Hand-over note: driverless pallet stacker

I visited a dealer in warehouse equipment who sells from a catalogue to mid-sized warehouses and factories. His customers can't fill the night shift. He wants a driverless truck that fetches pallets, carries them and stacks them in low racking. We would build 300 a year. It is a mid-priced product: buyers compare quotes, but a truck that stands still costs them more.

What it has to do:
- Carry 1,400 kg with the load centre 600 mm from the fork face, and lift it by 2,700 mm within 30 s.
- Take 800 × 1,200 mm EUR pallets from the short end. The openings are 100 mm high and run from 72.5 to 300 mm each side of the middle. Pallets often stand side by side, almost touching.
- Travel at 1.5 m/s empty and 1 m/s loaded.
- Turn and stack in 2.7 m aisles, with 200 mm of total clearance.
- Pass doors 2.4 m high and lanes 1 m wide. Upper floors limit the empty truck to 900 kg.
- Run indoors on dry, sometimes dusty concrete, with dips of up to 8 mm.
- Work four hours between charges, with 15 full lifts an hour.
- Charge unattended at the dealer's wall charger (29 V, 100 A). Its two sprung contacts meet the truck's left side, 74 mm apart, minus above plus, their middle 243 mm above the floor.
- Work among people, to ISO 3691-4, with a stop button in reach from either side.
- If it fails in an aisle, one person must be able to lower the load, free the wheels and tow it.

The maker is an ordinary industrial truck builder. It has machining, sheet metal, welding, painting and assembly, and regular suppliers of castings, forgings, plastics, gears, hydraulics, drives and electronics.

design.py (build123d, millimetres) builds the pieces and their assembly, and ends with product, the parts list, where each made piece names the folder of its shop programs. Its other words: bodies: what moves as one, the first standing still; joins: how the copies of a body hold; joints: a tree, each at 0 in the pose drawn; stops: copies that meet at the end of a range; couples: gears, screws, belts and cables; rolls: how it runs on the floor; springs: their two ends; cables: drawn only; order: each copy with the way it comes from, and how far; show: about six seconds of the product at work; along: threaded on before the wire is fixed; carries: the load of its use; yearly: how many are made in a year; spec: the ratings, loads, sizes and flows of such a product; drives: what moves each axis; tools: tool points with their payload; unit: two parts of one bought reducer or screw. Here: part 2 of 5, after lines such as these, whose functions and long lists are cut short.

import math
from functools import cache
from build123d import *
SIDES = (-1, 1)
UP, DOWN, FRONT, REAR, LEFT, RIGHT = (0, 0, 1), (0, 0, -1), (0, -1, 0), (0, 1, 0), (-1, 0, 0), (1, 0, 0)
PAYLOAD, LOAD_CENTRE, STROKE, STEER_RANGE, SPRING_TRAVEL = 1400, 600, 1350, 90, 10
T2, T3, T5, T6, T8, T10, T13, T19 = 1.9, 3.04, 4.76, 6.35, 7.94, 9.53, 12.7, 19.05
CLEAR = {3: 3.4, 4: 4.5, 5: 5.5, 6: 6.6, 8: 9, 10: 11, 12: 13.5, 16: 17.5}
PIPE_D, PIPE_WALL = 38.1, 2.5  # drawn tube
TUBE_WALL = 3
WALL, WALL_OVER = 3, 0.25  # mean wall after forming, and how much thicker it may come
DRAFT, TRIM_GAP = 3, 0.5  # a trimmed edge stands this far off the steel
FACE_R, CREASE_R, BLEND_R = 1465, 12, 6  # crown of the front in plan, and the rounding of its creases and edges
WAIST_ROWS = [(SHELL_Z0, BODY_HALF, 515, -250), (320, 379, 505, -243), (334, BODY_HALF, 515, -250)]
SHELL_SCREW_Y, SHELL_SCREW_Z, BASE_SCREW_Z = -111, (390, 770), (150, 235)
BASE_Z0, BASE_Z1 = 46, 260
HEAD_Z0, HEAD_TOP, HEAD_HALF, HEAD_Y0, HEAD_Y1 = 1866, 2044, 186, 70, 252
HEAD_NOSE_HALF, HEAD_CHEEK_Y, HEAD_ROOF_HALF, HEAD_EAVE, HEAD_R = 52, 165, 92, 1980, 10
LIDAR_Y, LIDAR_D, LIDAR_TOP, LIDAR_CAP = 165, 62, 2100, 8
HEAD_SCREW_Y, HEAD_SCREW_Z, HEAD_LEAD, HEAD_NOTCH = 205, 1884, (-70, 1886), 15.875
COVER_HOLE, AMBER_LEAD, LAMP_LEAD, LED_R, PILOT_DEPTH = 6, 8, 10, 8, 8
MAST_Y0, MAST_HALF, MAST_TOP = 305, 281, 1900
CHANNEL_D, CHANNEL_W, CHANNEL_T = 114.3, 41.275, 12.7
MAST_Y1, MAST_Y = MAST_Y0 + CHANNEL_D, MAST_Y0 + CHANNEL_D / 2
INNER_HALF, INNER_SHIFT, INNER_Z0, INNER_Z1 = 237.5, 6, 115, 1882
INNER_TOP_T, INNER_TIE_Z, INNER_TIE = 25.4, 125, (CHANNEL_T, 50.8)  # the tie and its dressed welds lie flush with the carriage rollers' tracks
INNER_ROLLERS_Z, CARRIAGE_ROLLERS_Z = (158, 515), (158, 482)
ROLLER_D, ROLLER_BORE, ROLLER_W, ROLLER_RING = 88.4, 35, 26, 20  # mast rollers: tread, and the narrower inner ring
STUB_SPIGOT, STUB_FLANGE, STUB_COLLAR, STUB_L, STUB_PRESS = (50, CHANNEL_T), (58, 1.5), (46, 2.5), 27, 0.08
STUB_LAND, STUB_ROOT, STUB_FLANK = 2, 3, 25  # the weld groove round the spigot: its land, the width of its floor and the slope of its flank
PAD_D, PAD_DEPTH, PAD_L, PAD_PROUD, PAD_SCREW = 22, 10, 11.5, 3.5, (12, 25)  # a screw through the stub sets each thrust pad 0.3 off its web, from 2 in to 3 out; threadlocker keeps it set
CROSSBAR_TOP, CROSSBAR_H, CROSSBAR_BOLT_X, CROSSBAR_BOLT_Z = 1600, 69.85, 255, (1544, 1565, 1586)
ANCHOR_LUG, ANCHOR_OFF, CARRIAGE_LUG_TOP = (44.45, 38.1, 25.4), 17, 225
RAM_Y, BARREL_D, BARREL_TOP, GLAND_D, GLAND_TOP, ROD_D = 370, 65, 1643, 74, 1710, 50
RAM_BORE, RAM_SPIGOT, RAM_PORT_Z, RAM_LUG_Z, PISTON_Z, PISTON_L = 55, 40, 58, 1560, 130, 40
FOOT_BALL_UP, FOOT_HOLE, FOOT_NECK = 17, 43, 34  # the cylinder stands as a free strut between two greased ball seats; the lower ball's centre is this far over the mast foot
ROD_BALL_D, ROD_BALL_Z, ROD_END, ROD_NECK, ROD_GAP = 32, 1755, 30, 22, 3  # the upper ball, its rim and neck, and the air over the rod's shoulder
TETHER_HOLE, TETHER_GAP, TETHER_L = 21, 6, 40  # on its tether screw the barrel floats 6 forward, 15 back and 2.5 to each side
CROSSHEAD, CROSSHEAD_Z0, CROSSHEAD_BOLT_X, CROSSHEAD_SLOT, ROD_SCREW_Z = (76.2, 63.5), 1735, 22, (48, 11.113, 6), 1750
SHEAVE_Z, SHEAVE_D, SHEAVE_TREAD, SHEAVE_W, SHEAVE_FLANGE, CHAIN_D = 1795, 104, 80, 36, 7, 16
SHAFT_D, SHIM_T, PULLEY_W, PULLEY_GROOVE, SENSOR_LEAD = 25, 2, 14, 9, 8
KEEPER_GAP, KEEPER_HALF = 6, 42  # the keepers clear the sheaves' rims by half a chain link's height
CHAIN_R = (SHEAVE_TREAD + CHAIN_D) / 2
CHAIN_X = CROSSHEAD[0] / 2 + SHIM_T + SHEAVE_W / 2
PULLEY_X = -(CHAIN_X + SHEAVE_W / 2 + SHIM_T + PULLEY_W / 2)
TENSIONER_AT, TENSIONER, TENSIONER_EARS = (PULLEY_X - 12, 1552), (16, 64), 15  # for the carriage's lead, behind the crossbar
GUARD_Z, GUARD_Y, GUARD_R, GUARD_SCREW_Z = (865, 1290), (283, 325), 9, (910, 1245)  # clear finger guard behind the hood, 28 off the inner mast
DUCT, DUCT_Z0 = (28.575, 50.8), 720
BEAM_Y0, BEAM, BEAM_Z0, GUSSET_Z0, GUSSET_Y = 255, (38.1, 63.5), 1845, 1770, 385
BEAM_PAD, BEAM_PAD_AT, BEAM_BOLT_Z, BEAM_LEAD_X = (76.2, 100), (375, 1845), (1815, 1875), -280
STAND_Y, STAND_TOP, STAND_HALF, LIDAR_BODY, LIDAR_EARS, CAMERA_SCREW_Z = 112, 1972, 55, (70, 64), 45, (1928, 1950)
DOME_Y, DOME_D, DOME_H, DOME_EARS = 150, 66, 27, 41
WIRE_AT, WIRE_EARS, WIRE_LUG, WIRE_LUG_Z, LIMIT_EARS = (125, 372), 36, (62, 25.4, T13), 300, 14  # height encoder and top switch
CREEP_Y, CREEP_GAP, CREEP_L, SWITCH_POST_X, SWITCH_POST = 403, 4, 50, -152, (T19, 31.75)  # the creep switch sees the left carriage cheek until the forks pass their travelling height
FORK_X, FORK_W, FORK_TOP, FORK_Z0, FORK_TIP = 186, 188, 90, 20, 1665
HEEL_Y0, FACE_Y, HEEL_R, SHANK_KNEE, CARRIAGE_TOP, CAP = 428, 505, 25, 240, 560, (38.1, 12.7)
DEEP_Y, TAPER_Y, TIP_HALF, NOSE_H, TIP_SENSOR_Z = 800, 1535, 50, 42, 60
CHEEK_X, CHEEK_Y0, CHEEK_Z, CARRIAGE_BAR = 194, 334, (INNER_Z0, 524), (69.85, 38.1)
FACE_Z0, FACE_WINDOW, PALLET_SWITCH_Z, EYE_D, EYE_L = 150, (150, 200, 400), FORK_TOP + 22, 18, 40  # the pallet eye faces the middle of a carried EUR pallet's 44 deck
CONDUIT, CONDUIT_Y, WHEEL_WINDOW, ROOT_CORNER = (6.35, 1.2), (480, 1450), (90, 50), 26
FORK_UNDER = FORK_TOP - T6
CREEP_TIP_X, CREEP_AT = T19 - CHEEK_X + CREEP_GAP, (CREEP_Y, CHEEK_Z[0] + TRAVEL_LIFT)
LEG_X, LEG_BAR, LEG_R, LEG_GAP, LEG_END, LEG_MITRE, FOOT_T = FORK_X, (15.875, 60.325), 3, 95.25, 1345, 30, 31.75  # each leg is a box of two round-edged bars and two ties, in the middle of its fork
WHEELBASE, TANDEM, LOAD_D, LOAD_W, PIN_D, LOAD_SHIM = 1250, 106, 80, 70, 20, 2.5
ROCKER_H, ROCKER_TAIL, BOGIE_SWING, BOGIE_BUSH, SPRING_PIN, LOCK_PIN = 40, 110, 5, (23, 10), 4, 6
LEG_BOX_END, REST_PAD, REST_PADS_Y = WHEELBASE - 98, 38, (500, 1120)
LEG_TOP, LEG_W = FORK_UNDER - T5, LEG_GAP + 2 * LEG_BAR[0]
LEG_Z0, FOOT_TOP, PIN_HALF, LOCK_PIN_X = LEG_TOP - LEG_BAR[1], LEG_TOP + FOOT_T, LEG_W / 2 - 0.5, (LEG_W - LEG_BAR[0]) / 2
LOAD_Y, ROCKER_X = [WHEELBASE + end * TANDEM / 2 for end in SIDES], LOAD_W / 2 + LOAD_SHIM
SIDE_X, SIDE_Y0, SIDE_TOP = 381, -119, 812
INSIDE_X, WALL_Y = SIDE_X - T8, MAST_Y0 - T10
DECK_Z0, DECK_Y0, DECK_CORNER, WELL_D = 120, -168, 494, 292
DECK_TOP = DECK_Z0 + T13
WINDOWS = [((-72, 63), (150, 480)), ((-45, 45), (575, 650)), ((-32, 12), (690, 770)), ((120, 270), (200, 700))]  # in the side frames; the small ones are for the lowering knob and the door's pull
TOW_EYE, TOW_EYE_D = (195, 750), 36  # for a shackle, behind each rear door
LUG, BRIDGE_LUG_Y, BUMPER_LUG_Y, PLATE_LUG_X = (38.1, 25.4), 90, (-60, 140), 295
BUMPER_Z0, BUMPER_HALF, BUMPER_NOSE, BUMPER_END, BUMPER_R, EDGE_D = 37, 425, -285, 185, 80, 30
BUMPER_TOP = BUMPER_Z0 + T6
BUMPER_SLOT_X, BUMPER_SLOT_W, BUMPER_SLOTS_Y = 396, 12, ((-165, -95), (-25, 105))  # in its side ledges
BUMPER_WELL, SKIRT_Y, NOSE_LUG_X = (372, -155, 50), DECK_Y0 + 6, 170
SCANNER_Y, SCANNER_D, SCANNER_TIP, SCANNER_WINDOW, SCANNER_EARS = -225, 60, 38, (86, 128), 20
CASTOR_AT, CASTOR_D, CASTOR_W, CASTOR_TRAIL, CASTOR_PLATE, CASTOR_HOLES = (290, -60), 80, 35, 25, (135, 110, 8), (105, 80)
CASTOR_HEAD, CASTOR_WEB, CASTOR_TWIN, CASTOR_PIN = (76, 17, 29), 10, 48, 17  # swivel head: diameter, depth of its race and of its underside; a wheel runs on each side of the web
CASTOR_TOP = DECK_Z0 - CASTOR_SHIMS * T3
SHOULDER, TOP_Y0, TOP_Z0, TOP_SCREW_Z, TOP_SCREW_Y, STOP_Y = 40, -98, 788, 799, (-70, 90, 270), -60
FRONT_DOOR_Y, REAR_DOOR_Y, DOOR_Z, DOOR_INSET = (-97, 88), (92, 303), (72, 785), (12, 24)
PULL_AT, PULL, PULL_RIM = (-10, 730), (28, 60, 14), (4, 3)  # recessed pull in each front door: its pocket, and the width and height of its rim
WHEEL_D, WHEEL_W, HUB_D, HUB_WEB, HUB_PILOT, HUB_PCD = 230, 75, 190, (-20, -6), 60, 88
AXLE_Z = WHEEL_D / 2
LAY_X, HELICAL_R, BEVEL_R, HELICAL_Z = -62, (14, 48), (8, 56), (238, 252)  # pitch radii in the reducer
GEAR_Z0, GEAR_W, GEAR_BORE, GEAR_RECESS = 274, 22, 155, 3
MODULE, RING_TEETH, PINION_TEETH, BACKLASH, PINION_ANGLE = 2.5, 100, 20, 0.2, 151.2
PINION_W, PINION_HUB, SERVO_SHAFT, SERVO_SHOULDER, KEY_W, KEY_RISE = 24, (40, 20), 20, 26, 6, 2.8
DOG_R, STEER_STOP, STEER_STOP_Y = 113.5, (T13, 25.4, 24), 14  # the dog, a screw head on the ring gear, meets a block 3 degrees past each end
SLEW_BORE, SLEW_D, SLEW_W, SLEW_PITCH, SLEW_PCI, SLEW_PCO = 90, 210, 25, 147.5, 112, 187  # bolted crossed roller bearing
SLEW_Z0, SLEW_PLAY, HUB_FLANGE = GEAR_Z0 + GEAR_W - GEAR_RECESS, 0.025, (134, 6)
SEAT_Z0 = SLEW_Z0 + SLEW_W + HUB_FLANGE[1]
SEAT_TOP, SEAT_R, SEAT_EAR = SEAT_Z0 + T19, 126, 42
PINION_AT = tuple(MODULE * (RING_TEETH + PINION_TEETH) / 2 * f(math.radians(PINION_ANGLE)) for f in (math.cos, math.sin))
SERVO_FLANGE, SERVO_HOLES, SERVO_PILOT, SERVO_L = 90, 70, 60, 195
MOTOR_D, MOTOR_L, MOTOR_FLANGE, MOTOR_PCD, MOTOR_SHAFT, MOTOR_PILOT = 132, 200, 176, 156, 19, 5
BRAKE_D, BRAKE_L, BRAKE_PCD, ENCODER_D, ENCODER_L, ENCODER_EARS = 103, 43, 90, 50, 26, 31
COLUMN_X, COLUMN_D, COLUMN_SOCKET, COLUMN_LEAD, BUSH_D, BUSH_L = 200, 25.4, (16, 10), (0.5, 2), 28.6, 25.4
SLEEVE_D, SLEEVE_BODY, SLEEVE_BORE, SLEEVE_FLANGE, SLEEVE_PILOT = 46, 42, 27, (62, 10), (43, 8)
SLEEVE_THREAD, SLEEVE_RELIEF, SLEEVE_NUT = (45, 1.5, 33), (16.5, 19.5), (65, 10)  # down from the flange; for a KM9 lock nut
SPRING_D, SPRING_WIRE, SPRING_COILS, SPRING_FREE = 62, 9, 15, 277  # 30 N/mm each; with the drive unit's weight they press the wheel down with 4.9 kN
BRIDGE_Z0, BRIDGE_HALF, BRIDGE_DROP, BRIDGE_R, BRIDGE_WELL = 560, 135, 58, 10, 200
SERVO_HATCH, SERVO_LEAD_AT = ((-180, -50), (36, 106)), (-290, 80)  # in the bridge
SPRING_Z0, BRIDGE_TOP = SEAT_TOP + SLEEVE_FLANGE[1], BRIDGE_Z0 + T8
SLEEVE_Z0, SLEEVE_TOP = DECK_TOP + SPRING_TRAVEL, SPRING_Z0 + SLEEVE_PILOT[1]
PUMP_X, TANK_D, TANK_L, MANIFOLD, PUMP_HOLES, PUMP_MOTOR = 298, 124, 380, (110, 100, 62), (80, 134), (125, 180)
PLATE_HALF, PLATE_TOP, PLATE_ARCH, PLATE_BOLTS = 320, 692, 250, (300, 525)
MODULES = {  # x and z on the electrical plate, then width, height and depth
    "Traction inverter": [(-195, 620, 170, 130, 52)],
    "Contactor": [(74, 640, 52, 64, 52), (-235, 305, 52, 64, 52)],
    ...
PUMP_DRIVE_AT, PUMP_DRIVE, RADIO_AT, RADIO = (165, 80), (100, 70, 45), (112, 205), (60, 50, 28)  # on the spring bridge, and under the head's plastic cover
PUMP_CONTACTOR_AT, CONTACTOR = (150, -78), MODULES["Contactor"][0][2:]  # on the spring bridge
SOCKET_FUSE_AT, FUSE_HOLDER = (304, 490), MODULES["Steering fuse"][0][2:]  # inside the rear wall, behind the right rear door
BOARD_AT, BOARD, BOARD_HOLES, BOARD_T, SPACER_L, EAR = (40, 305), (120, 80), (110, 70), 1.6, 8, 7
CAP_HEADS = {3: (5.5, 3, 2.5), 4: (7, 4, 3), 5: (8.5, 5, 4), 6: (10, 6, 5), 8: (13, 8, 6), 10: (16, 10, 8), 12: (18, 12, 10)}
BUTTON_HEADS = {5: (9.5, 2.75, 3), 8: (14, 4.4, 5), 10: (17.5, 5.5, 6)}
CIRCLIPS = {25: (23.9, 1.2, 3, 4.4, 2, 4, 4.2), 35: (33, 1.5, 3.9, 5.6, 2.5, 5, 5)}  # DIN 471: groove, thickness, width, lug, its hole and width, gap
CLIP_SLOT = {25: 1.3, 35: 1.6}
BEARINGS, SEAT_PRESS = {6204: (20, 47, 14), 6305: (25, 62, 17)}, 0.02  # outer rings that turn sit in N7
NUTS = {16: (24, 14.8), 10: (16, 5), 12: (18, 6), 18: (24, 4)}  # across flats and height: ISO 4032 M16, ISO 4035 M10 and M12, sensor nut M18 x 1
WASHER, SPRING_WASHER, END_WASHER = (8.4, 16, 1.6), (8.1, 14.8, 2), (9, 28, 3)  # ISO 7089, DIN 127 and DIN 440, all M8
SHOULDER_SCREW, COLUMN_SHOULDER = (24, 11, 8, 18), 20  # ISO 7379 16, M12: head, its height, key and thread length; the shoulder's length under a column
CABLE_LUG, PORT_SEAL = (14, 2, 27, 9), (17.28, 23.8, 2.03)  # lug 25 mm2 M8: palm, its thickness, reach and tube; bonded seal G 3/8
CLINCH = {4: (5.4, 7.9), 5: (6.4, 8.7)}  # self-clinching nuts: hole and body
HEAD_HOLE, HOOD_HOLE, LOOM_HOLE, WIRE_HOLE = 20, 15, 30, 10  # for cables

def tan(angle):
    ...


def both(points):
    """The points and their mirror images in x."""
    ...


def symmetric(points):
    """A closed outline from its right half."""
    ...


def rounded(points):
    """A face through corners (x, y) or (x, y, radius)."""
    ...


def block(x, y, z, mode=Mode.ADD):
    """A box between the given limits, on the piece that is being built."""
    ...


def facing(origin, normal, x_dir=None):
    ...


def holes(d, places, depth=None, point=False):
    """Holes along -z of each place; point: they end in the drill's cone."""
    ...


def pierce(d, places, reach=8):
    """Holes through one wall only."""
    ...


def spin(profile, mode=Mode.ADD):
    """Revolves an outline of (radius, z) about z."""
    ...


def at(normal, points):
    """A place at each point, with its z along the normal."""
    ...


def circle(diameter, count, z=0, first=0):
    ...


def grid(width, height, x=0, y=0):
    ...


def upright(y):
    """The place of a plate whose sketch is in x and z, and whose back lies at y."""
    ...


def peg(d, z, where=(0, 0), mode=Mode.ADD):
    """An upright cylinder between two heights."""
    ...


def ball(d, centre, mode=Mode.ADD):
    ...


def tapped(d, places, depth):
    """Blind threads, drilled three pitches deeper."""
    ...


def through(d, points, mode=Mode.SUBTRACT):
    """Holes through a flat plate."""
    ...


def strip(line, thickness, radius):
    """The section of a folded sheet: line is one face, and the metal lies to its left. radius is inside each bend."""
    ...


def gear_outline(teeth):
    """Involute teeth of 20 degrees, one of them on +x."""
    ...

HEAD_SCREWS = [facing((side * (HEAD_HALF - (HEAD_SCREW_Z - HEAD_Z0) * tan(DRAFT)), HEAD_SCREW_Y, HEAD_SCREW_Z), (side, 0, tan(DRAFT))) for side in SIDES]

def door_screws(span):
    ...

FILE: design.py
def make_side_frame():
    waist = [(SIDE_Y0, WAIST_ROWS[2][0] + 12), (TOP_Y0, WAIST_ROWS[2][0] + 12, 5), (TOP_Y0, BASE_Z1 - 4, 5), (SIDE_Y0, BASE_Z1 - 4)]
    with BuildPart() as frame:
        with BuildSketch():
            add(rounded([(SIDE_Y0, BUMPER_TOP), (MAST_Y0, BUMPER_TOP), (MAST_Y0, SIDE_TOP), (SIDE_Y0, SIDE_TOP, 5), *waist]))
            for (y0, y1), (z0, z1) in WINDOWS:
                with Locations((y0, z0)):
                    RectangleRounded(y1 - y0, z1 - z0, 15, align=Align.MIN, mode=Mode.SUBTRACT)
        extrude(amount=T8)
        through(5, [(SHELL_SCREW_Y, z) for z in SHELL_SCREW_Z + BASE_SCREW_Z] + [(y, TOP_SCREW_Z) for y in TOP_SCREW_Y])
        through(5, door_screws(FRONT_DOOR_Y) + door_screws(REAR_DOOR_Y))
        through(TOW_EYE_D, [TOW_EYE])
    return frame.part


def make_front_skirt():
    y, corner, end = SKIRT_Y, DECK_CORNER - 8, INSIDE_X - 4
    with BuildPart() as skirt:
        extrude(strip([(-end, end - corner), (-corner - y, y), (corner + y, y), (end, end - corner)], T5, 6), DECK_Z0 - BUMPER_TOP, dir=UP)
    return skirt.part


def make_lug():
    with BuildPart() as lug:
        Box(LUG[0], LUG[1], LUG[1], align=(Align.CENTER, Align.CENTER, Align.MAX))
        through(10, [(0, 0)])
    return lug.part


def make_leg_bar():
    length, rake, pivot = LEG_END - MAST_Y0, LEG_BAR[1] / 2 * tan(LEG_MITRE), (WHEELBASE - MAST_Y0, LOAD_D / 2 - LEG_Z0)
    with BuildPart() as bar:
        with BuildSketch(Plane.YZ):
            RectangleRounded(*LEG_BAR[::-1], LEG_R, align=Align.MIN)
        extrude(amount=length + rake)
        split(bisect_by=Plane((length, LEG_BAR[1] / 2, 0), z_dir=(1, -tan(LEG_MITRE), 0)), keep=Keep.BOTTOM)
        through(PIN_D, [pivot])
        pierce(LOCK_PIN, at(REAR, [(*pivot, LEG_BAR[0] / 2)]), LEG_BAR[1])
    return bar.part


def bar_stock(length, width, height):
    with BuildPart() as bar:
        Box(length, width, height, align=(Align.CENTER, Align.CENTER, Align.MIN))
    return bar.part


def make_leg_tie():
    return bar_stock(LEG_GAP, LEG_BOX_END - MAST_Y0, T13)


def make_rest_pad():
    """The lowered forks lie on these, clear of the load rollers."""
    return bar_stock(LEG_W - 12, REST_PAD, T5)


def make_bogie_rocker():
    """Its tail reaches into the leg and lies flat against the upper or lower tie at each end of the swing."""
    half, end, root = ROCKER_H / 2, (TANDEM + ROCKER_H) / 2, ROCKER_TAIL - 25
    sine, cosine = math.sin(math.radians(BOGIE_SWING)), math.cos(math.radians(BOGIE_SWING))
    roof, floor = LEG_TOP - T13 - LOAD_D / 2, LEG_Z0 + T13 - LOAD_D / 2
    upper, lower = (lambda reach: (-reach, (roof - reach * sine) / cosine)), (lambda reach: (-reach, (floor + reach * sine) / cosine))
    with BuildPart() as rocker:
        extrude(rounded([(end, -half, 16), (end, half, 16), ((half * cosine - roof) / sine, half), (*upper(ROCKER_TAIL), 2), (*lower(ROCKER_TAIL), 2), (*lower(root), 8), (6 - end, -half, 10)]), T10)
        through(BOGIE_BUSH[0], [(0, 0)])
        through(PIN_D, both([(TANDEM / 2, 0)]))
        pierce(SPRING_PIN, at(REAR, both([(TANDEM / 2, 0, T10 / 2)])), ROCKER_H)
    return rocker.part


def make_mast_foot():
    with BuildPart() as foot:
        add(bar_stock(2 * MAST_HALF, CHANNEL_D, FOOT_T))
        through(FOOT_HOLE, [(0, RAM_Y - MAST_Y)])
        ball(BARREL_D, (0, RAM_Y - MAST_Y, FOOT_T + FOOT_BALL_UP), Mode.SUBTRACT)
        holes(10, at(REAR, [(0, CHANNEL_D / 2, FOOT_T / 2)]), MAST_Y1 - RAM_Y)
        tapped(5, [(WIRE_AT[0] + end * WIRE_EARS, WIRE_AT[1] - MAST_Y, FOOT_T) for end in SIDES], 12)
    return foot.part


def make_switch_post():
    height = CREEP_AT[1] - FOOT_TOP
    with BuildPart() as post:
        add(bar_stock(*SWITCH_POST, height + EYE_D))
        pierce(EYE_D, at(RIGHT, [(0, 0, height)]), SWITCH_POST[0])  # M18 x 1
    return post.part


def channel(length):
    """Mast section with its back on x = 0 and its flanges toward -x."""
    with BuildPart() as section:
        block((-CHANNEL_W, 0), (-CHANNEL_D / 2, CHANNEL_D / 2), (0, length))
        block((-CHANNEL_W, -CHANNEL_T), (CHANNEL_T - CHANNEL_D / 2, CHANNEL_D / 2 - CHANNEL_T), (0, length), Mode.SUBTRACT)
    return section.part


def outer_channel(side):
    with BuildPart() as rail:
        add(channel(MAST_TOP - FOOT_TOP))
        holes(10, at((0, -side, 0), [(CROSSBAR_BOLT_X - MAST_HALF, -side * CHANNEL_D / 2, z - FOOT_TOP) for z in CROSSBAR_BOLT_Z]), CHANNEL_T)
        tapped(5, at(RIGHT, [(0, -side * (CHANNEL_D - CHANNEL_T) / 2, z - FOOT_TOP) for z in GUARD_SCREW_Z]), 12)
    return rail.part


def make_left_outer_channel():
    return outer_channel(-1)


def make_right_outer_channel():
    return outer_channel(1)


def make_beam_pad():
    with BuildPart() as pad:
        add(bar_stock(*BEAM_PAD, T19))
        through(10, [(0, z - BEAM_PAD_AT[1]) for z in BEAM_BOLT_Z])
    return pad.part


def box_tube(width, height, wall, length):
    with BuildPart() as tube:
        with BuildSketch():
            RectangleRounded(width, height, 2 * wall)
            RectangleRounded(width - 2 * wall, height - 2 * wall, wall, mode=Mode.SUBTRACT)
        extrude(amount=length)
    return tube.part


def make_cable_duct():
    return box_tube(*DUCT, TUBE_WALL, CROSSBAR_TOP - DUCT_Z0)


def pipe(length, d=PIPE_D, wall=PIPE_WALL):
    with BuildPart() as tube:
        peg(d, (0, length))
        peg(d - 2 * wall, (0, length), mode=Mode.SUBTRACT)
    return tube.part


def make_upper_stop_tube():
    return pipe(BRIDGE_Z0 - SLEEVE_TOP - SPRING_TRAVEL)


def bumper_line():
    corner = (BUMPER_HALF, BUMPER_NOSE + FACE_R - math.sqrt(FACE_R**2 - BUMPER_HALF**2))
    with BuildSketch() as outline:
        with BuildLine():
            ThreePointArc((-corner[0], corner[1]), (0, BUMPER_NOSE), corner)
            Polyline(*symmetric([corner, (BUMPER_HALF, BUMPER_END)]))
        make_face()
        fillet(outline.vertices().group_by(Axis.Y)[0], BUMPER_R)
    return outline.sketch.face()


BUMPER_SCREWS = both([(NOSE_LUG_X, SKIRT_Y - LUG[1] / 2), *[(SIDE_X + LUG[1] / 2, y) for y in BUMPER_LUG_Y]])
SCANNER_SCREWS = both([(SCANNER_EARS, SCANNER_Y)])


def make_bumper_plate():
    with BuildPart() as plate:
        extrude(bumper_line(), T6, dir=UP)
        extrude(rounded(symmetric([(BUMPER_WELL[0] - BUMPER_WELL[2], BUMPER_WELL[1], 20), (BUMPER_WELL[0], BUMPER_WELL[1] + BUMPER_WELL[2], 20), (BUMPER_WELL[0], BUMPER_END + 10)])), T6, mode=Mode.SUBTRACT)
        with BuildSketch():
            for y0, y1 in BUMPER_SLOTS_Y:
                with Locations(*both([(BUMPER_SLOT_X, (y0 + y1) / 2)])):
                    SlotOverall(y1 - y0, BUMPER_SLOT_W, rotation=90)
        extrude(amount=T6, mode=Mode.SUBTRACT)
        through(CLEAR[10], BUMPER_SCREWS)
        through(CLEAR[6], SCANNER_SCREWS)
    return plate.part


def clip_end(d, play, z, beyond):
    """A shaft's end from its DIN 471 groove outward."""
    r, root, wall = (d - play) / 2, CIRCLIPS[d][0] / 2, z + CLIP_SLOT[d]
    return [(r, z), (root, z), (root, wall), (r, wall), (r, wall + beyond - 0.6), (r - 0.6, wall + beyond), (0, wall + beyond)]


def plain_pin(half, cross_d, cross_z):
    """A pin with chamfered ends and holes for spring pins."""
    r = (PIN_D - 0.03) / 2
    end = [(r, half - 0.6), (r - 0.6, half), (0, half)]
    with BuildPart() as pin:
        spin(end + [(r, -z) for r, z in end[::-1]])
        pierce(cross_d, at(REAR, [(0, 0, z) for z in cross_z]), PIN_D)
    return pin.part


def make_bogie_pin():
    """Ends just inside the leg, so that the fork can't land on it."""
    return plain_pin(PIN_HALF, LOCK_PIN, [LOCK_PIN_X])


def make_roller_pin():
    return plain_pin(ROCKER_X + T10, SPRING_PIN, [side * (ROCKER_X + T10 / 2) for side in SIDES])


def make_roller_spacer():
    return pipe(LOAD_W - 2 * 14, 25.4, 2.41)  # between the inner rings


# Mast


def make_crossbar():
    z0 = CROSSBAR_TOP - CROSSBAR_H
    with BuildPart() as bar:
        block((-MAST_HALF, MAST_HALF), (0, CROSSBAR_H), (0, T19))
        through(CLEAR[10], both([(CROSSBAR_BOLT_X, z - z0) for z in CROSSBAR_BOLT_Z]))
        through(TETHER_HOLE, [(0, RAM_LUG_Z - z0)])
        tapped(4, at(FRONT, both([(LIMIT_EARS, 0, T19 / 2)])), 9)
        tapped(4, at(DOWN, [(TENSIONER_AT[0] + end * TENSIONER_EARS, TENSIONER_AT[1] - z0, 0) for end in SIDES]), 9)
    return bar.part


GUARD_SCREWS = [facing((side * (MAST_HALF + WALL), MAST_Y0 + CHANNEL_T / 2, z), (side, 0, 0)) for side in SIDES for z in GUARD_SCREW_Z]


def make_mast_guard():
    with BuildPart() as guard:
        extrude(Pos(0, 0, GUARD_Z[0]) * strip(symmetric([(MAST_HALF, y) for y in GUARD_Y[::-1]]), WALL, GUARD_R), GUARD_Z[1] - GUARD_Z[0], dir=UP)
        pierce(COVER_HOLE, GUARD_SCREWS)
    return guard.part


def make_anchor_lug():
    with BuildPart() as lug:
        block((-ANCHOR_LUG[0] / 2, ANCHOR_LUG[0] / 2), (-ANCHOR_OFF, ANCHOR_LUG[1] - ANCHOR_OFF), (-ANCHOR_LUG[2], 0))
        through(CLEAR[16], [(0, 0)])
    return lug.part


def inner_channel(side):
    with BuildPart() as rail:
        add(channel(INNER_Z1 - INNER_Z0))
        holes(STUB_SPIGOT[0], at(RIGHT, [(0, -side * INNER_SHIFT, z - INNER_Z0) for z in INNER_ROLLERS_Z]), CHANNEL_T)
    return rail.part


def make_left_inner_channel():
    return inner_channel(-1)


def make_right_inner_channel():
    return inner_channel(1)


def make_inner_top_bar():
    y = RAM_Y - MAST_Y - INNER_SHIFT
    with BuildPart() as bar:
        add(bar_stock(2 * INNER_HALF, CHANNEL_D, INNER_TOP_T))
        through(CLEAR[12], both([(CROSSHEAD_BOLT_X, y)]))
    return bar.part


def make_chain_keeper():
    """Follows a sheave's rim, so that a slack chain can't leave it."""
    with BuildPart() as keeper:
        extrude(rounded(symmetric([(KEEPER_HALF, 0), (KEEPER_HALF, INNER_Z1 - SHEAVE_Z)])), T19)
        through(SHEAVE_D + 2 * KEEPER_GAP, [(0, 0)])
    return keeper.part


def make_inner_tie():
    return bar_stock(2 * (INNER_HALF - CHANNEL_W), *INNER_TIE)


def make_roller_stub():
    """Pressed in up to its flange and welded from behind with full penetration: the root run fuses the land.
    In a channel the cap is dressed flush; in the thicker cheek a fillet carries the weld on to the plate's back."""
    spigot, flange, collar, seat, groove = (STUB_SPIGOT[0] + STUB_PRESS) / 2, STUB_FLANGE[0] / 2, STUB_COLLAR[0] / 2, ROLLER_BORE / 2, STUB_COLLAR[1] + ROLLER_RING
    root, back = spigot - STUB_ROOT, -STUB_SPIGOT[1]
    with BuildPart() as stub:
        spin([(0, back), (root + (back + STUB_LAND) * tan(STUB_FLANK), back), (root, -STUB_LAND), (spigot - 0.4, -STUB_LAND), (spigot, 0.4 - STUB_LAND), (spigot, 0),
              (flange, 0), (flange, STUB_FLANGE[1]), (collar, STUB_FLANGE[1]), (collar, STUB_COLLAR[1]), (seat, STUB_COLLAR[1]),
              *clip_end(ROLLER_BORE, 0, groove, STUB_L - groove - CLIP_SLOT[ROLLER_BORE])])
        holes(PAD_D, [(0, 0, STUB_L)], PAD_DEPTH)
        through(PAD_SCREW[0], [(0, 0)])
    return stub.part


def make_thrust_pad():
    with BuildPart() as pad:
        peg(PAD_D - 0.08, (PAD_PROUD - PAD_L, PAD_PROUD))
        chamfer(pad.edges().filter_by(GeomType.CIRCLE), 0.5)
    return pad.part


def make_crosshead():
    height, front, axle = INNER_Z1 - CROSSHEAD_Z0, -CROSSHEAD[1] / 2, SHEAVE_Z - CROSSHEAD_Z0
    with BuildPart() as head:
        add(bar_stock(*CROSSHEAD, height))
        peg(ROD_BALL_D, (0, ROD_BALL_Z - CROSSHEAD_Z0), mode=Mode.SUBTRACT)
        ball(ROD_BALL_D, (0, 0, ROD_BALL_Z - CROSSHEAD_Z0), Mode.SUBTRACT)
        pierce(SHAFT_D, at(RIGHT, [(0, 0, axle)]), 50)
        with BuildSketch(Plane.XZ.offset(-front)):
            with Locations((0, axle)):
                SlotOverall(*CROSSHEAD_SLOT[:2])
        extrude(amount=-CROSSHEAD_SLOT[2], mode=Mode.SUBTRACT)
        holes(8, at(FRONT, [(0, front, axle)]), -front)
        holes(12, at(FRONT, [(0, front, ROD_SCREW_Z - CROSSHEAD_Z0)]), -front)
        tapped(12, both([(CROSSHEAD_BOLT_X, 0, height)]), 24)
    return head.part


SHAFT_ENDS = (PULLEY_X - PULLEY_W / 2 - 0.3, CHAIN_X + SHEAVE_W / 2)


def make_sheave_shaft():
    end = clip_end(SHAFT_D, 0.01, 0, 3.2)
    with BuildPart() as shaft:
        spin([(x, SHAFT_ENDS[1] + z) for x, z in end] + [(x, SHAFT_ENDS[0] - z) for x, z in end[::-1]])
    return shaft.part


def make_sheave():
    half, rim, seat = SHEAVE_W / 2, SHEAVE_D / 2, (BEARINGS[6305][1] - SEAT_PRESS) / 2
    side = [(seat - 3, SHIM_T / 2), (seat, SHIM_T / 2), (seat, half - 0.5), (seat + 0.5, half), (rim - 1, half), (rim, half - 1), (rim, half - SHEAVE_FLANGE), (SHEAVE_TREAD / 2, half - SHEAVE_FLANGE)]  # seats for two 6305
    with BuildPart() as sheave:
        spin(side + [(r, -z) for r, z in side[::-1]])
    return sheave.part


def make_cable_pulley():
    half, rim, bore = PULLEY_W / 2, SHEAVE_D / 2 + 2, SHAFT_D / 2 + 0.1
    side = [(bore, half - 0.5), (bore + 0.5, half), (rim - 0.5, half), (rim, half - 0.5), (rim, PULLEY_GROOVE / 2), (CHAIN_R - SENSOR_LEAD / 2, PULLEY_GROOVE / 2)]
    with BuildPart() as pulley:
        spin(side + [(r, -z) for r, z in side[::-1]])
    return pulley.part


BEAM_HALF = MAST_HALF + T19


def make_beam():
    with BuildPart() as beam:
        add(Pos(0, 0, -BEAM_HALF) * box_tube(*BEAM, TUBE_WALL, 2 * BEAM_HALF))
        pierce(HEAD_HOLE, at(FRONT, [(0, -BEAM[1] / 2, BEAM_LEAD_X)]), 4)
        pierce(HEAD_HOLE, at(LEFT, [(-BEAM[0] / 2, HEAD_LEAD[1] - BEAM_Z0 - BEAM[1] / 2, HEAD_LEAD[0])]), 4)
    return beam.part


def make_beam_gusset():
    top = BEAM_Z0 + BEAM[1]
    with BuildPart() as gusset:
        extrude(rounded([(BEAM_Y0, BEAM_Z0), (GUSSET_Y, GUSSET_Z0, 8), (MAST_Y1, GUSSET_Z0, 5), (MAST_Y1, top, 5), (BEAM_Y0, top)]), T8)
        through(CLEAR[10], [(BEAM_PAD_AT[0], z) for z in BEAM_BOLT_Z])
    return gusset.part


HEAD_TAB_X, HEAD_TAB_H = HEAD_HALF - WALL + T3 * tan(DRAFT) - 0.1, 28

def make_head_plate():
    edge, root = HEAD_HALF - 2, HEAD_TAB_X - 2 * T3
    relief = [(edge, HEAD_SCREW_Y - 16), (root - 4, HEAD_SCREW_Y - 16), (root - 4, HEAD_SCREW_Y + 16), (edge, HEAD_SCREW_Y + 16)]
    with BuildPart() as plate:
        extrude(rounded(symmetric([(HEAD_NOSE_HALF - 1, HEAD_Y0 + 2, 38), (edge, HEAD_CHEEK_Y + 1, 34), *relief, (edge, HEAD_Y1 - 2, 24), (HEAD_HALF - 40, HEAD_Y1 - 2), (HEAD_HALF - 45, BEAM_Y0)])), -T3, dir=UP)
        for side in SIDES:
            line = [(side * (root - 10), -T3), (side * HEAD_TAB_X, -T3), (side * (HEAD_TAB_X - (HEAD_TAB_H + T3) * tan(DRAFT)), HEAD_TAB_H)]
            extrude(upright(HEAD_SCREW_Y) * strip(line[::side], T3, T3), 12, both=True)
        pierce(CLINCH[5][0], [Pos(0, 0, -HEAD_Z0) * place for place in HEAD_SCREWS])
        through(CLINCH[4][0], both([(DOME_EARS, DOME_Y)]))
        through(HEAD_HOLE, [(0, DOME_Y)])  # the obstacle lidar's plug stands in it
        through(4, unit_ears(RADIO, *RADIO_AT))
    return plate.part


def make_lidar_stand():
    with BuildPart() as stand:
        extrude(Plane.YZ * strip([(LIDAR_Y + 38, STAND_TOP), (STAND_Y, STAND_TOP), (STAND_Y, HEAD_Z0)], T6, 10), STAND_HALF, both=True)
        pierce(5, both([(LIDAR_EARS, LIDAR_Y, STAND_TOP)]))
        pierce(CLEAR[4], at(REAR, [(0, STAND_Y, z) for z in CAMERA_SCREW_Z]))
    return stand.part


# Carriage weldment

SHANK_TOP, FORK_FACE, FORK_INSIDE = CARRIAGE_TOP - CAP[1], FACE_Y + T10, FORK_W / 2 - T19
CONDUIT_AT = (FORK_X - FORK_INSIDE + CONDUIT[0] / 2, FORK_UNDER - CONDUIT[0] / 2)


def make_fork_side():
    """Blade and shank in one, deepest at the heel, where no weld crosses the radius."""
    with BuildPart() as side:
        extrude(rounded([(HEEL_Y0, FORK_Z0, HEEL_R), (DEEP_Y, FORK_Z0), (TAPER_Y, FORK_UNDER - NOSE_H), (TAPER_Y, FORK_TOP), (FACE_Y, FORK_TOP, HEEL_R),
                         (FACE_Y, SHANK_TOP), (FACE_Y - CAP[0], SHANK_TOP), (HEEL_Y0, SHANK_KNEE)]), T19)
    return side.part


def make_fork_top():
    """Lies flush between the fork sides. The tip eye's lead goes down by one of the cut corners at its root."""
    corner = [(FORK_INSIDE - ROOT_CORNER, HEEL_Y0), (FORK_INSIDE, HEEL_Y0 + ROOT_CORNER)]
    with BuildPart() as top:
        with BuildSketch():
            add(rounded(symmetric([*corner, (FORK_INSIDE, TAPER_Y), (FORK_W / 2, TAPER_Y), (TIP_HALF, FORK_TIP, 16)])))
            with Locations(*[(0, y) for y in LOAD_Y]):
                RectangleRounded(*WHEEL_WINDOW, 12, mode=Mode.SUBTRACT)
        extrude(amount=T6)
    return top.part


def make_fork_nose():
    gap = T6 * math.sin(math.atan2(FORK_W / 2 - TIP_HALF, FORK_TIP - TAPER_Y))
    right = [(FORK_W / 2 - 5, TAPER_Y + gap), (TIP_HALF - 3, FORK_TIP - 4)]  # its ends meet the fork sides in a V that is welded through
    with BuildPart() as nose:
        extrude(strip(symmetric(right), T6, 8), NOSE_H, dir=UP)
        pierce(EYE_D, at(REAR, [(0, FORK_TIP - 4, TIP_SENSOR_Z - FORK_UNDER + NOSE_H)]))
    return nose.part


def make_fork_conduit():
    return pipe(CONDUIT_Y[1] - CONDUIT_Y[0], *CONDUIT)


def make_carriage_face():
    """Ends above the heels, and reaches down between the forks to meet the pallet."""
    half, apron = FORK_X + FORK_W / 2, FORK_X - FORK_W / 2 - 12
    with BuildPart() as face:
        with BuildSketch():
            add(rounded(symmetric([(apron, FORK_TOP, 10), (apron, FACE_Z0, 10), (half, FACE_Z0), (half, CARRIAGE_TOP, 10)])))
            with Locations((0, FACE_WINDOW[2])):
                RectangleRounded(*FACE_WINDOW[:2], 25, mode=Mode.SUBTRACT)
        extrude(amount=T10)
        through(EYE_D, [(0, PALLET_SWITCH_Z)])
    return face.part


def make_carriage_cap():
    return bar_stock(2 * FORK_X + FORK_W, *CAP)


def make_carriage_bar():
    return bar_stock(2 * FORK_X - FORK_W, *CARRIAGE_BAR)


def make_carriage_cheek():
    back = FACE_Y - CAP[0]
    with BuildPart() as cheek:
        extrude(rounded([(CHEEK_Y0, CHEEK_Z[0], 15), (HEEL_Y0, CHEEK_Z[0], 8), (HEEL_Y0 + 10, FORK_TOP), (FACE_Y, FORK_TOP), (FACE_Y, SHANK_TOP), (back, SHANK_TOP), (back, CHEEK_Z[1], 10), (CHEEK_Y0, CHEEK_Z[1], 15)]), T19)
        through(STUB_SPIGOT[0], [(MAST_Y + INNER_SHIFT, z) for z in CARRIAGE_ROLLERS_Z])
    return cheek.part


WIRE_LUG_X = CHEEK_X - T19 - WIRE_LUG[0] / 2


def make_wire_lug():
    with BuildPart() as lug:
        add(bar_stock(*WIRE_LUG))
        through(6, [(WIRE_AT[0] - WIRE_LUG_X, 0)])
    return lug.part


# Drive unit

HOME_AT, HOME_Z = (0, -DOG_R), GEAR_Z0 + GEAR_W + CAP_HEADS[10][1] + 2
SERVO_SCREWS = grid(SERVO_HOLES, SERVO_HOLES, *PINION_AT)
SEAT_BORES = [(SLEW_BORE, (0, 0)), (SERVO_PILOT, PINION_AT), *[(SLEEVE_D, p) for p in both([(COLUMN_X, 0)])]]


def make_drive_seat():
    ear, flank, servo = COLUMN_X + 33, SEAT_R / 2, SERVO_FLANGE / 2 + 4
    with BuildPart() as seat:
        extrude(rounded([(ear, -SEAT_EAR, 28), (ear, SEAT_EAR, 28), (flank, SEAT_R, 60), (PINION_AT[0] - servo, SEAT_R, 14), (PINION_AT[0] - servo - 6, SEAT_EAR + 6, 20),
                         (-ear, SEAT_EAR, 28), (-ear, -SEAT_EAR, 28), (-flank, -SEAT_R, 60), (flank, -SEAT_R, 60)]), T19)
        for d, centre in SEAT_BORES:
            through(d, [centre])
        through(CLEAR[8], circle(SLEW_PCI, 12))
        through(8, circle(MOTOR_PCD, 4, first=45))
        through(6, SERVO_SCREWS)
        through(12, [HOME_AT])  # M12 x 1
    return seat.part


def make_steering_stop():
    return bar_stock(*STEER_STOP)


def make_bearing_hub():
    pilot, flange, top, bore = SLEW_BORE / 2 - 0.015, HUB_FLANGE[0] / 2, HUB_FLANGE[1], 30
    with BuildPart() as hub:
        spin([(bore, -10), (pilot - 1, -10), (pilot, -9), (pilot, 0), (flange - 0.5, 0), (flange, 0.5), (flange, top - 0.5), (flange - 0.5, top), (pilot, top), (pilot, top + 9), (pilot - 1, top + 10), (bore, top + 10)])
        through(CLEAR[8], circle(SLEW_PCI, 12))
    return hub.part


def make_ring_gear():
    with BuildPart() as gear:
        extrude(gear_outline(RING_TEETH), GEAR_W, dir=UP)
        seat, floor = SLEW_D / 2 + SLEW_PLAY, GEAR_W - GEAR_RECESS
        spin([(0, 0), (GEAR_BORE / 2 + 0.5, 0), (GEAR_BORE / 2, 0.5), (GEAR_BORE / 2, floor), (seat, floor), (seat, GEAR_W - 0.5), (seat + 0.5, GEAR_W), (0, GEAR_W)], Mode.SUBTRACT)
        through(CLEAR[8], circle(SLEW_PCO, 12))
        through(10, [HOME_AT])
    return gear.part


def make_pinion():
    top, r = PINION_W + PINION_HUB[1], SERVO_SHAFT / 2
    with BuildPart() as pinion:
        extrude(gear_outline(PINION_TEETH), PINION_W, dir=UP)
        peg(PINION_HUB[0], (PINION_W, top))
        spin([(0, 0), (r + 0.5, 0), (r, 0.5), (r, top - 0.5), (r + 0.5, top), (0, top)], Mode.SUBTRACT)
        block((0, r + KEY_RISE), (-KEY_W / 2, KEY_W / 2), (0, top), Mode.SUBTRACT)  # DIN 6885
    return pinion.part


def make_guide_column():
    """A shoulder screw centres its foot on the deck's reamed hole. Its top takes its place from the sleeve before the upper screw is tightened."""
    length, r = BRIDGE_Z0 - DECK_TOP, COLUMN_D / 2
    with BuildPart() as column:
        spin([(0, 0), (r, 0), (r, length - COLUMN_LEAD[1]), (r - COLUMN_LEAD[0], length), (0, length)])
        holes(COLUMN_SOCKET[0] - 0.5, at(DOWN, [(0, 0, 0)]), COLUMN_SOCKET[1], point=True)
        holes(COLUMN_SOCKET[0], at(DOWN, [(0, 0, 0)]), COLUMN_SOCKET[1])  # reamed
        tapped(12, [facing((0, 0, 0), DOWN), Pos(0, 0, length)], 41)
    return column.part


def make_guide_sleeve():
    """A lock nut draws its flange onto the seat. Its bushes lie as far apart as the deck allows, and the deck stops it."""
    fit, body, flange, pilot, bore, seat = SLEEVE_D / 2 - 0.01, SLEEVE_BODY / 2, SLEEVE_FLANGE[0] / 2, SLEEVE_PILOT[0] / 2, SLEEVE_BORE / 2, BUSH_D / 2
    z0, top, crest, end = SLEEVE_Z0 - SEAT_TOP, SLEEVE_TOP - SEAT_TOP, SLEEVE_THREAD[0] / 2, -SLEEVE_THREAD[2]
    with BuildPart() as sleeve:
        spin([(seat + 0.5, z0), (body - 0.5, z0), (body, z0 + 0.5), (body, end), (crest, end + crest - body), (crest, -SLEEVE_RELIEF[1]), (body, -SLEEVE_RELIEF[1]), (body, -SLEEVE_RELIEF[0]),
              (crest, -SLEEVE_RELIEF[0]), (fit, 0.5 - SLEEVE_RELIEF[0]), (fit, 0), (flange, 0), (flange, SLEEVE_FLANGE[1]), (pilot, SLEEVE_FLANGE[1]), (pilot, top - 0.8), (pilot - 0.8, top),
              (seat + 0.5, top), (seat, top - 0.5), (seat, top - BUSH_L - 1), (bore, top - BUSH_L - 1), (bore, z0 + BUSH_L + 1), (seat, z0 + BUSH_L + 1), (seat, z0 + 0.5)])
    return sleeve.part


def make_drive_spring():
    return pipe(BRIDGE_Z0 - SPRING_Z0, SPRING_D, SPRING_WIRE)


BRIDGE_SCREWS = both([(INSIDE_X - LUG[1] / 2, end * BRIDGE_LUG_Y) for end in SIDES])
PUMP_SCREWS = grid(*PUMP_HOLES, PUMP_X, 0)


def make_spring_bridge():
    with BuildPart() as bridge:
        extrude(Plane.YZ * strip(symmetric([(BRIDGE_HALF, T8 - BRIDGE_DROP), (BRIDGE_HALF, T8)]), T8, BRIDGE_R), INSIDE_X - 1, both=True)
        with BuildSketch():  # motor and servo lift out here
            Circle(BRIDGE_WELL / 2)
            with Locations(tuple(low for low, _ in SERVO_HATCH)):
                RectangleRounded(*[high - low for low, high in SERVO_HATCH], 8, align=Align.MIN)
        extrude(amount=T8, mode=Mode.SUBTRACT)
        through(TANK_D + 4, [(PUMP_X, 0)])
        through(CLEAR[12], both([(COLUMN_X, 0)]))
        through(CLEAR[10], BRIDGE_SCREWS)
        through(8, PUMP_SCREWS)
        through(4, BRIDGE_UNIT_SCREWS)
        through(LOOM_HOLE, [SERVO_LEAD_AT])
        pierce(8, at(FRONT, both([(PLATE_BOLTS[0], -BRIDGE_HALF, PLATE_BOLTS[1] - BRIDGE_Z0)])), 10)
    return bridge.part


def unit_ears(size, x=0, y=0):
    """Where a boxed unit is screwed."""
    width, height = size[:2]
    return grid(width + 2 * EAR, height - 2 * EAR, x, y) if height > 100 else [(x + side * (width / 2 + EAR), y) for side in SIDES]


MODULE_SCREWS = [spot for spots in MODULES.values() for x, z, *size in spots for spot in unit_ears(size, x, z)]
BRIDGE_UNIT_SCREWS, SOCKET_FUSE_SCREWS = unit_ears(PUMP_DRIVE, *PUMP_DRIVE_AT) + unit_ears(CONTACTOR, *PUMP_CONTACTOR_AT), unit_ears(FUSE_HOLDER, *SOCKET_FUSE_AT)
PLATE_SCREWS = {8: both([PLATE_BOLTS]), 10: both([(PLATE_LUG_X, DECK_TOP + LUG[1] / 2)])}


def make_electrical_plate():
    with BuildPart() as plate:
        extrude(rounded(symmetric([(PLATE_LUG_X - 30, PLATE_ARCH, 20), (PLATE_LUG_X - 30, DECK_TOP + 1, 4), (PLATE_HALF, DECK_TOP + 1, 4), (PLATE_HALF, PLATE_TOP, 10)])), T6)
        for d, points in PLATE_SCREWS.items():
            through(CLEAR[d], points)
        through(4, MODULE_SCREWS)
        through(3, grid(*BOARD_HOLES, *BOARD_AT))
    return plate.part


# Standard parts


def hexagon(across_flats, z, mode=Mode.ADD):
    extrude(Pos(0, 0, z[0]) * rounded([p[:2] for p in circle(across_flats / math.cos(math.radians(30)), 6)]), z[1] - z[0], dir=UP, mode=mode)


def make_cap_screw(d, length):
    head, height, key = CAP_HEADS[d]
    with BuildPart() as screw:
        spin([(0, -length), (d * 0.42, -length), (d / 2, 0.08 * d - length), (d / 2, 0), (head / 2, 0), (head / 2, 0.9 * height), (head * 0.45, height), (0, height)])
        hexagon(key, (0.45 * height, height), Mode.SUBTRACT)
    return screw.part


def make_button_screw(d, length):
    head, height, key = BUTTON_HEADS[d]
    with BuildPart() as screw:
        spin([(0, -length), (d * 0.42, -length), (d / 2, 0.08 * d - length), (d / 2, 0), (head / 2, 0), (head / 2, 0.15 * height), (head * 0.42, 0.55 * height), (head * 0.22, height), (0, height)])
        hexagon(key, (0.4 * height, height), Mode.SUBTRACT)
    return screw.part


def make_shoulder_screw(shoulder):
    head, height, key, threaded = SHOULDER_SCREW
    r, tip = COLUMN_SOCKET[0] / 2 - 0.015, -shoulder - threaded
    with BuildPart() as screw:
        spin([(0, tip), (5, tip), (6, tip + 1), (6, -shoulder), (r - 0.5, -shoulder), (r, 0.5 - shoulder), (r, 0), (head / 2, 0), (head / 2, height - 1), (head / 2 - 1, height), (0, height)])
        hexagon(key, (0.45 * height, height), Mode.SUBTRACT)
    return screw.part


def make_set_screw(d, length):
    with BuildPart() as screw:
        spin([(0, -length), (d / 2 - 0.6, -length), (d / 2, 0.6 - length), (d / 2, 0), (0, 0)])
        hexagon(d / 2, (-0.48 * d, 0), Mode.SUBTRACT)
    return screw.part


def make_tapping_screw(d):
    r = d / 2
    with BuildPart() as screw:
        spin([(0, -9.5), (0.2 * r, -9.5), (r, 1.6 * r - 9.5), (r, 0), (1.9 * r, 0), (1.9 * r, 0.96 * r), (1.25 * r, 1.66 * r), (0, 1.66 * r)])
        block((-r, r), (-0.2 * r, 0.2 * r), (0.8 * r, 2 * r), Mode.SUBTRACT)
        block((-0.2 * r, 0.2 * r), (-r, r), (0.8 * r, 2 * r), Mode.SUBTRACT)
    return screw.part


def make_nut(d):
    flat, height = NUTS[d][0] / 2, NUTS[d][1]
    with BuildPart() as nut:
        hexagon(2 * flat, (0, height))
        spin([(d / 2, 0), (flat, 0), (1.2 * flat, 0.115 * flat), (1.2 * flat, height - 0.115 * flat), (flat, height), (d / 2, height)], Mode.INTERSECT)
    return nut.part


def make_clinch_nut(d):
    shank, body = (size / 2 for size in CLINCH[d])
    with BuildPart() as nut:
        spin([(d / 2, -0.9), (shank, -0.9), (shank, 0), (body, 0), (body, 2), (d / 2, 2)])
    return nut.part


def make_ring(bore, outside, width):
    return pipe(width, outside, (outside - bore) / 2)


def make_wrapped_bush(shaft, seat, length, oversize, play):
    """As sold: pressing it in closes its bore by the whole oversize."""
    return make_ring(shaft + play + oversize, seat + oversize, length)


def make_spring_washer():
    with BuildPart() as washer:
        add(make_ring(*SPRING_WASHER))
        block((0, SPRING_WASHER[1]), (-0.25, 0.25), (0, SPRING_WASHER[2]), Mode.SUBTRACT)
    return washer.part


def make_spring_pin(d):
    with BuildPart() as pin:
        add(pipe(ROCKER_H, d, 0.2 * d))
        block((-0.25, 0.25), (0, d), (0, ROCKER_H), Mode.SUBTRACT)
    return pin.part


def make_sleeve_nut():
    outside, height = SLEEVE_NUT
    with BuildPart() as nut:
        add(make_ring(SLEEVE_THREAD[0], outside, height))
        with PolarLocations(outside / 2, 4):
            Box(5, 6, 2 * height, mode=Mode.SUBTRACT)  # for a hook spanner
    return nut.part


def make_cable_lug():
    palm, thickness, reach, tube = CABLE_LUG
    with BuildPart() as lug:
        peg(palm, (0, thickness))
        block((0, palm), (-palm / 2, palm / 2), (0, thickness))
        with Locations(facing((0, 0, tube / 2), RIGHT)):
            peg(tube, (palm - 3, reach))
            peg(tube - 2, (palm + 1, reach), mode=Mode.SUBTRACT)
        through(WASHER[0], [(0, 0)])
    return lug.part


def make_circlip(d):
    groove, thickness, width, lug, hole, wide, gap = CIRCLIPS[d]
    inner, across = groove / 2, (gap + wide) / 2
    with BuildPart() as clip:
        with BuildSketch() as flat:
            with Locations((0, 0.2 * width)):
                Circle(inner + 0.8 * width)
            with Locations(*both([(across, -0.6 * inner)])):
                Rectangle(wide, inner + lug, align=(Align.CENTER, Align.MAX))
            Circle(inner + lug, mode=Mode.INTERSECT)
            Circle(inner, mode=Mode.SUBTRACT)
            Rectangle(gap, inner + 2 * lug, align=(Align.CENTER, Align.MAX), mode=Mode.SUBTRACT)
            fillet(flat.vertices(), 0.15 * width)
            with Locations(*both([(across, -math.sqrt((inner + lug - hole) ** 2 - across**2))])):
                Circle(hole / 2, mode=Mode.SUBTRACT)  # for the pliers
        extrude(amount=thickness)
    return clip.part


def make_grommet(hole, bore, panel):
    hole, bore = hole / 2, bore / 2
    with BuildPart() as grommet:
        spin([(hole + 1.5, 2, 1.2), (hole + 1.5, 0), (hole, 0), (hole, -panel), (hole + 0.75, -panel), (hole - 0.75, -panel - 4), (bore, -panel - 4), (bore, 2, 0.8)])
    return grommet.part


def make_door_pull():
    (width, height, depth), (rim, proud) = PULL, PULL_RIM
    with BuildPart() as pull:
        with BuildSketch():
            RectangleRounded(width + 2 * rim, height + 2 * rim, 4 + rim)
        extrude(amount=proud)
        fillet(pull.edges().group_by(Axis.Z)[-1], proud - 1)
        with BuildSketch():
            RectangleRounded(width, height, 4)
        extrude(amount=-depth)
        extrude(Plane.XZ * rounded(symmetric([(width / 2 + 0.6, -T2), (width / 2, -T2 - 4)])), height / 6, both=True)  # barbs
        with BuildSketch(Plane.XY.offset(proud)):
            RectangleRounded(width - 3, height - 3, 2.5)
        extrude(amount=1.5 - depth - proud, mode=Mode.SUBTRACT)
    return pull.part


def make_bearing_ring(number, outer):
    bore, outside, width = BEARINGS[number]
    race = bore + 0.32 * (outside - bore)
    return make_ring(race + 0.6, outside, width) if outer else make_ring(bore, race, width)


# Bought units of the running gear


def make_load_roller():
    r, half, (_, seat, width) = LOAD_D / 2, LOAD_W / 2, BEARINGS[6204]
    side = [(20, half - width), ((seat - SEAT_PRESS) / 2, half - width), ((seat - SEAT_PRESS) / 2, half), (r, half, 3)]
    with BuildPart() as roller:
        spin(side + [(x, -z, *fillet_r) for x, z, *fillet_r in side[::-1]])
    return roller.part


def make_mast_roller_inner():
    with BuildPart() as ring:
        spin([(ROLLER_BORE / 2, 0), (26, 0), (26, 6), (31, 6), (31, ROLLER_RING - 6), (26, ROLLER_RING - 6), (26, ROLLER_RING), (ROLLER_BORE / 2, ROLLER_RING)])
    return ring.part


def make_mast_roller_tyre():
    with BuildPart() as ring:
        spin([(26.05, 0), (ROLLER_D / 2, 0, 1), (ROLLER_D / 2, ROLLER_W, 1), (31.05, ROLLER_W), (31.05, ROLLER_RING), (26.05, ROLLER_RING),
              (26.05, ROLLER_RING - 5.95), (31.05, ROLLER_RING - 5.95), (31.05, 5.95), (26.05, 5.95)])
    return ring.part


CASTOR_AXLE = (0, CASTOR_TRAIL, CASTOR_D / 2 - CASTOR_TOP)


def make_castor_plate():
    head, race, depth = CASTOR_HEAD
    with BuildPart() as plate:
        with BuildSketch():
            RectangleRounded(*CASTOR_PLATE[:2], 8)
        extrude(amount=-CASTOR_PLATE[2])
        spin([(0, -CASTOR_PLATE[2]), (head / 2, -CASTOR_PLATE[2]), (head / 2, -race), (10, -race), (10, 5 - depth), (16, 5 - depth), (16, 1 - depth), (0, 1 - depth)])
        through(CLEAR[10], grid(*CASTOR_HOLES))
    return plate.part


def make_castor_fork():
    (head, race, depth), (_, y, z) = CASTOR_HEAD, CASTOR_AXLE
    with BuildPart() as fork:
        spin([(10.05, -race - 0.05), (head / 2, -race - 0.05), (head / 2, -depth), (16.05, -depth), (16.05, 5.05 - depth), (10.05, 5.05 - depth)])
        extrude(Plane.YZ * rounded([(2 - head / 2, -depth), (head / 2 - 2, -depth), (y + 20, z - 18, 14), (y - 12, z - 18, 14)]), CASTOR_WEB / 2, both=True)
        with Locations(*[facing(CASTOR_AXLE, way) for way in (LEFT, RIGHT)]):
            end = (CASTOR_TWIN + CASTOR_W) / 2
            peg(CASTOR_PIN, (0, end))
            peg(CASTOR_PIN + 7, (end - 2.9, end))
    return fork.part


def make_castor_wheel():
    half, bore, boss = CASTOR_W / 2, CASTOR_PIN / 2 + 0.03, (CASTOR_WEB - CASTOR_TWIN) / 2 + 0.1
    side = [(28, half - 3), (30, half), (CASTOR_D / 2, half, 4)]
    with BuildPart() as wheel:
        spin([(bore, half - 3), *side, *[(x, -z, *fillet_r) for x, z, *fillet_r in side[::-1]], (13, 3 - half), (13, boss), (bore, boss)])
    return wheel.part


def make_wheel_centre():
    half, rim, pilot, (back, front) = WHEEL_W / 2, HUB_D / 2, HUB_PILOT / 2, HUB_WEB
    with BuildPart() as centre:
        spin([(pilot + 1, back), (rim - 19, back, 5), (rim - 15, -half), (rim, -half), (rim, half), (rim - 12, half), (rim - 19, front, 5), (pilot, front), (pilot, back + 1)])
        through(CLEAR[12], circle(HUB_PCD, 5))
    return centre.part


def make_drive_tyre():
    half = WHEEL_W / 2
    with BuildPart() as tyre:
        spin([(HUB_D / 2, -half), (WHEEL_D / 2 - 8, -half), (WHEEL_D / 2, 2 - half, 4), (WHEEL_D / 2, half - 2, 4), (WHEEL_D / 2 - 8, half), (HUB_D / 2, half)])
    return tyre.part


def make_safety_edge():
    outline = bumper_line()
    path = Wire([e for e in outline.edges() if e.center().Y < BUMPER_END - 1])
    with BuildPart() as edge:
        with BuildSketch(Plane(path @ 0, x_dir=UP, z_dir=path % 0)):
            Circle(EDGE_D / 2)
        sweep(path=path)
        extrude(Pos(0, 0, -T6 / 2) * outline, T6, dir=UP, mode=Mode.SUBTRACT)
    return edge.part


AXLE = facing((0, 0, AXLE_Z), RIGHT, REAR)
CROWN_X = LAY_X - BEVEL_R[0]
STEM_D, STEM_TOP, STEM_BORE_Z = 32, SEAT_Z0 - 8, GEAR_Z0 + 8
STEM_BEARING, STEM_BEARING_Z = 58, (GEAR_Z0 - 14, GEAR_Z0 - 1)


def make_reducer_housing():
    with BuildPart() as housing:
        peg(SLEW_D, (GEAR_Z0 - 19, GEAR_Z0))
        peg(GEAR_BORE - 0.05, (GEAR_Z0, GEAR_Z0 + 5))
        peg(2 * HELICAL_R[1] + 12, (HELICAL_Z[0] - 5, GEAR_Z0 - 19), (LAY_X, 0))
        peg(2 * HELICAL_R[0] + 32, (HELICAL_Z[0] - 5, GEAR_Z0 - 19))
        extrude(Plane.YZ.offset(-WHEEL_W / 2 - 6) * rounded(symmetric([(66, AXLE_Z - 66, 65), (66, AXLE_Z + 40), (44, HELICAL_Z[0])])), 52, dir=LEFT)
        room = (HELICAL_Z[0] - 0.1, HELICAL_Z[1] + 0.1)
        peg(2 * HELICAL_R[1] + 2, room, (LAY_X, 0), Mode.SUBTRACT)
        peg(2 * HELICAL_R[0] + 2, room, mode=Mode.SUBTRACT)
        peg(STEM_D + 0.1, (HELICAL_Z[1], GEAR_Z0 + 5), mode=Mode.SUBTRACT)
        peg(STEM_BEARING + 0.1, (STEM_BEARING_Z[0] - 0.05, STEM_BEARING_Z[1] + 0.05), mode=Mode.SUBTRACT)
        peg(2 * BEVEL_R[0], (AXLE_Z + 34.9, HELICAL_Z[0]), (LAY_X, 0), Mode.SUBTRACT)
        with Locations(AXLE):
            peg(2 * BEVEL_R[1] + 2, (CROWN_X - 12.1, CROWN_X + 0.1), mode=Mode.SUBTRACT)
            peg(50.1, (CROWN_X, 0), mode=Mode.SUBTRACT)
        holes(8, circle(SLEW_PCO, 12, GEAR_Z0), 17)
    return housing.part


def make_reducer_input():
    r = MOTOR_SHAFT / 2
    with BuildPart() as pinion:
        peg(2 * HELICAL_R[0] - 0.4, (HELICAL_Z[0], HELICAL_Z[1] + 1))
        peg(STEM_D, (HELICAL_Z[1] + 1, STEM_TOP))
        peg(STEM_BEARING, STEM_BEARING_Z)
        spin([(0, STEM_BORE_Z), (r, STEM_BORE_Z), (r, STEM_TOP - 1), (r + 1, STEM_TOP), (0, STEM_TOP)], Mode.SUBTRACT)
        block((0, MOTOR_SHAFT / 2 + KEY_RISE), (-KEY_W / 2, KEY_W / 2), (STEM_BORE_Z, STEM_TOP), Mode.SUBTRACT)
    return pinion.part


def make_reducer_lay_shaft():
    with BuildPart() as shaft:
        peg(2 * HELICAL_R[1] - 0.4, HELICAL_Z)
        peg(2 * BEVEL_R[0] - 0.1, (AXLE_Z + 35, HELICAL_Z[0]))
    return shaft.part


def make_reducer_output():
    back = HUB_WEB[0]
    with BuildPart() as shaft:
        spin([(0, CROWN_X - 12), (BEVEL_R[1], CROWN_X - 12), (BEVEL_R[1], CROWN_X - 0.1), (25, CROWN_X - 0.1), (25, back - 20), (56, back - 20), (56, back), (HUB_PILOT / 2 - 0.02, back), (HUB_PILOT / 2 - 0.02, back + 8), (0, back + 8)])
        holes(12, circle(HUB_PCD, 5, back), 20)
    return shaft.part


MOTOR_TOP = SEAT_TOP + MOTOR_L
MOTOR_STUDS = [(x, -76) for x in (-22, 0, 22)]


def make_motor_stator():
    pilot = SLEW_BORE / 2 - 0.015
    with BuildPart() as motor:
        peg(MOTOR_FLANGE, (0, 14))
        peg(MOTOR_D, (14, MOTOR_L))
        for z in range(36, MOTOR_L - 50, 14):
            spin([(MOTOR_D / 2 - 4, z), (MOTOR_D / 2, z), (MOTOR_D / 2, z + 7), (MOTOR_D / 2 - 4, z + 7)], Mode.SUBTRACT)  # cooling ribs
        block((-36, 36), (-88, -50), (MOTOR_L - 45, MOTOR_L - 12))  # terminal box
        spin([(0, -MOTOR_PILOT), (pilot - 0.8, -MOTOR_PILOT), (pilot, 0.8 - MOTOR_PILOT), (pilot, 0), (0, 0)])  # centres it in the bore that also centres the steering bearing
        spin([((SLEW_PCI + d) / 2, z) for d, z in ((-18, 0), (18, 0), (18, 10), (-18, 10))], Mode.SUBTRACT)  # room for that bearing's screws
        peg(71, (39.9, MOTOR_L - 39.9), mode=Mode.SUBTRACT)
        peg(25.1, (-MOTOR_PILOT, MOTOR_L), mode=Mode.SUBTRACT)
        holes(CLEAR[8], circle(MOTOR_PCD, 4, 14, 45), 14)
        holes(5, circle(BRAKE_PCD, 3, MOTOR_L, 90), 10)
    return motor.part
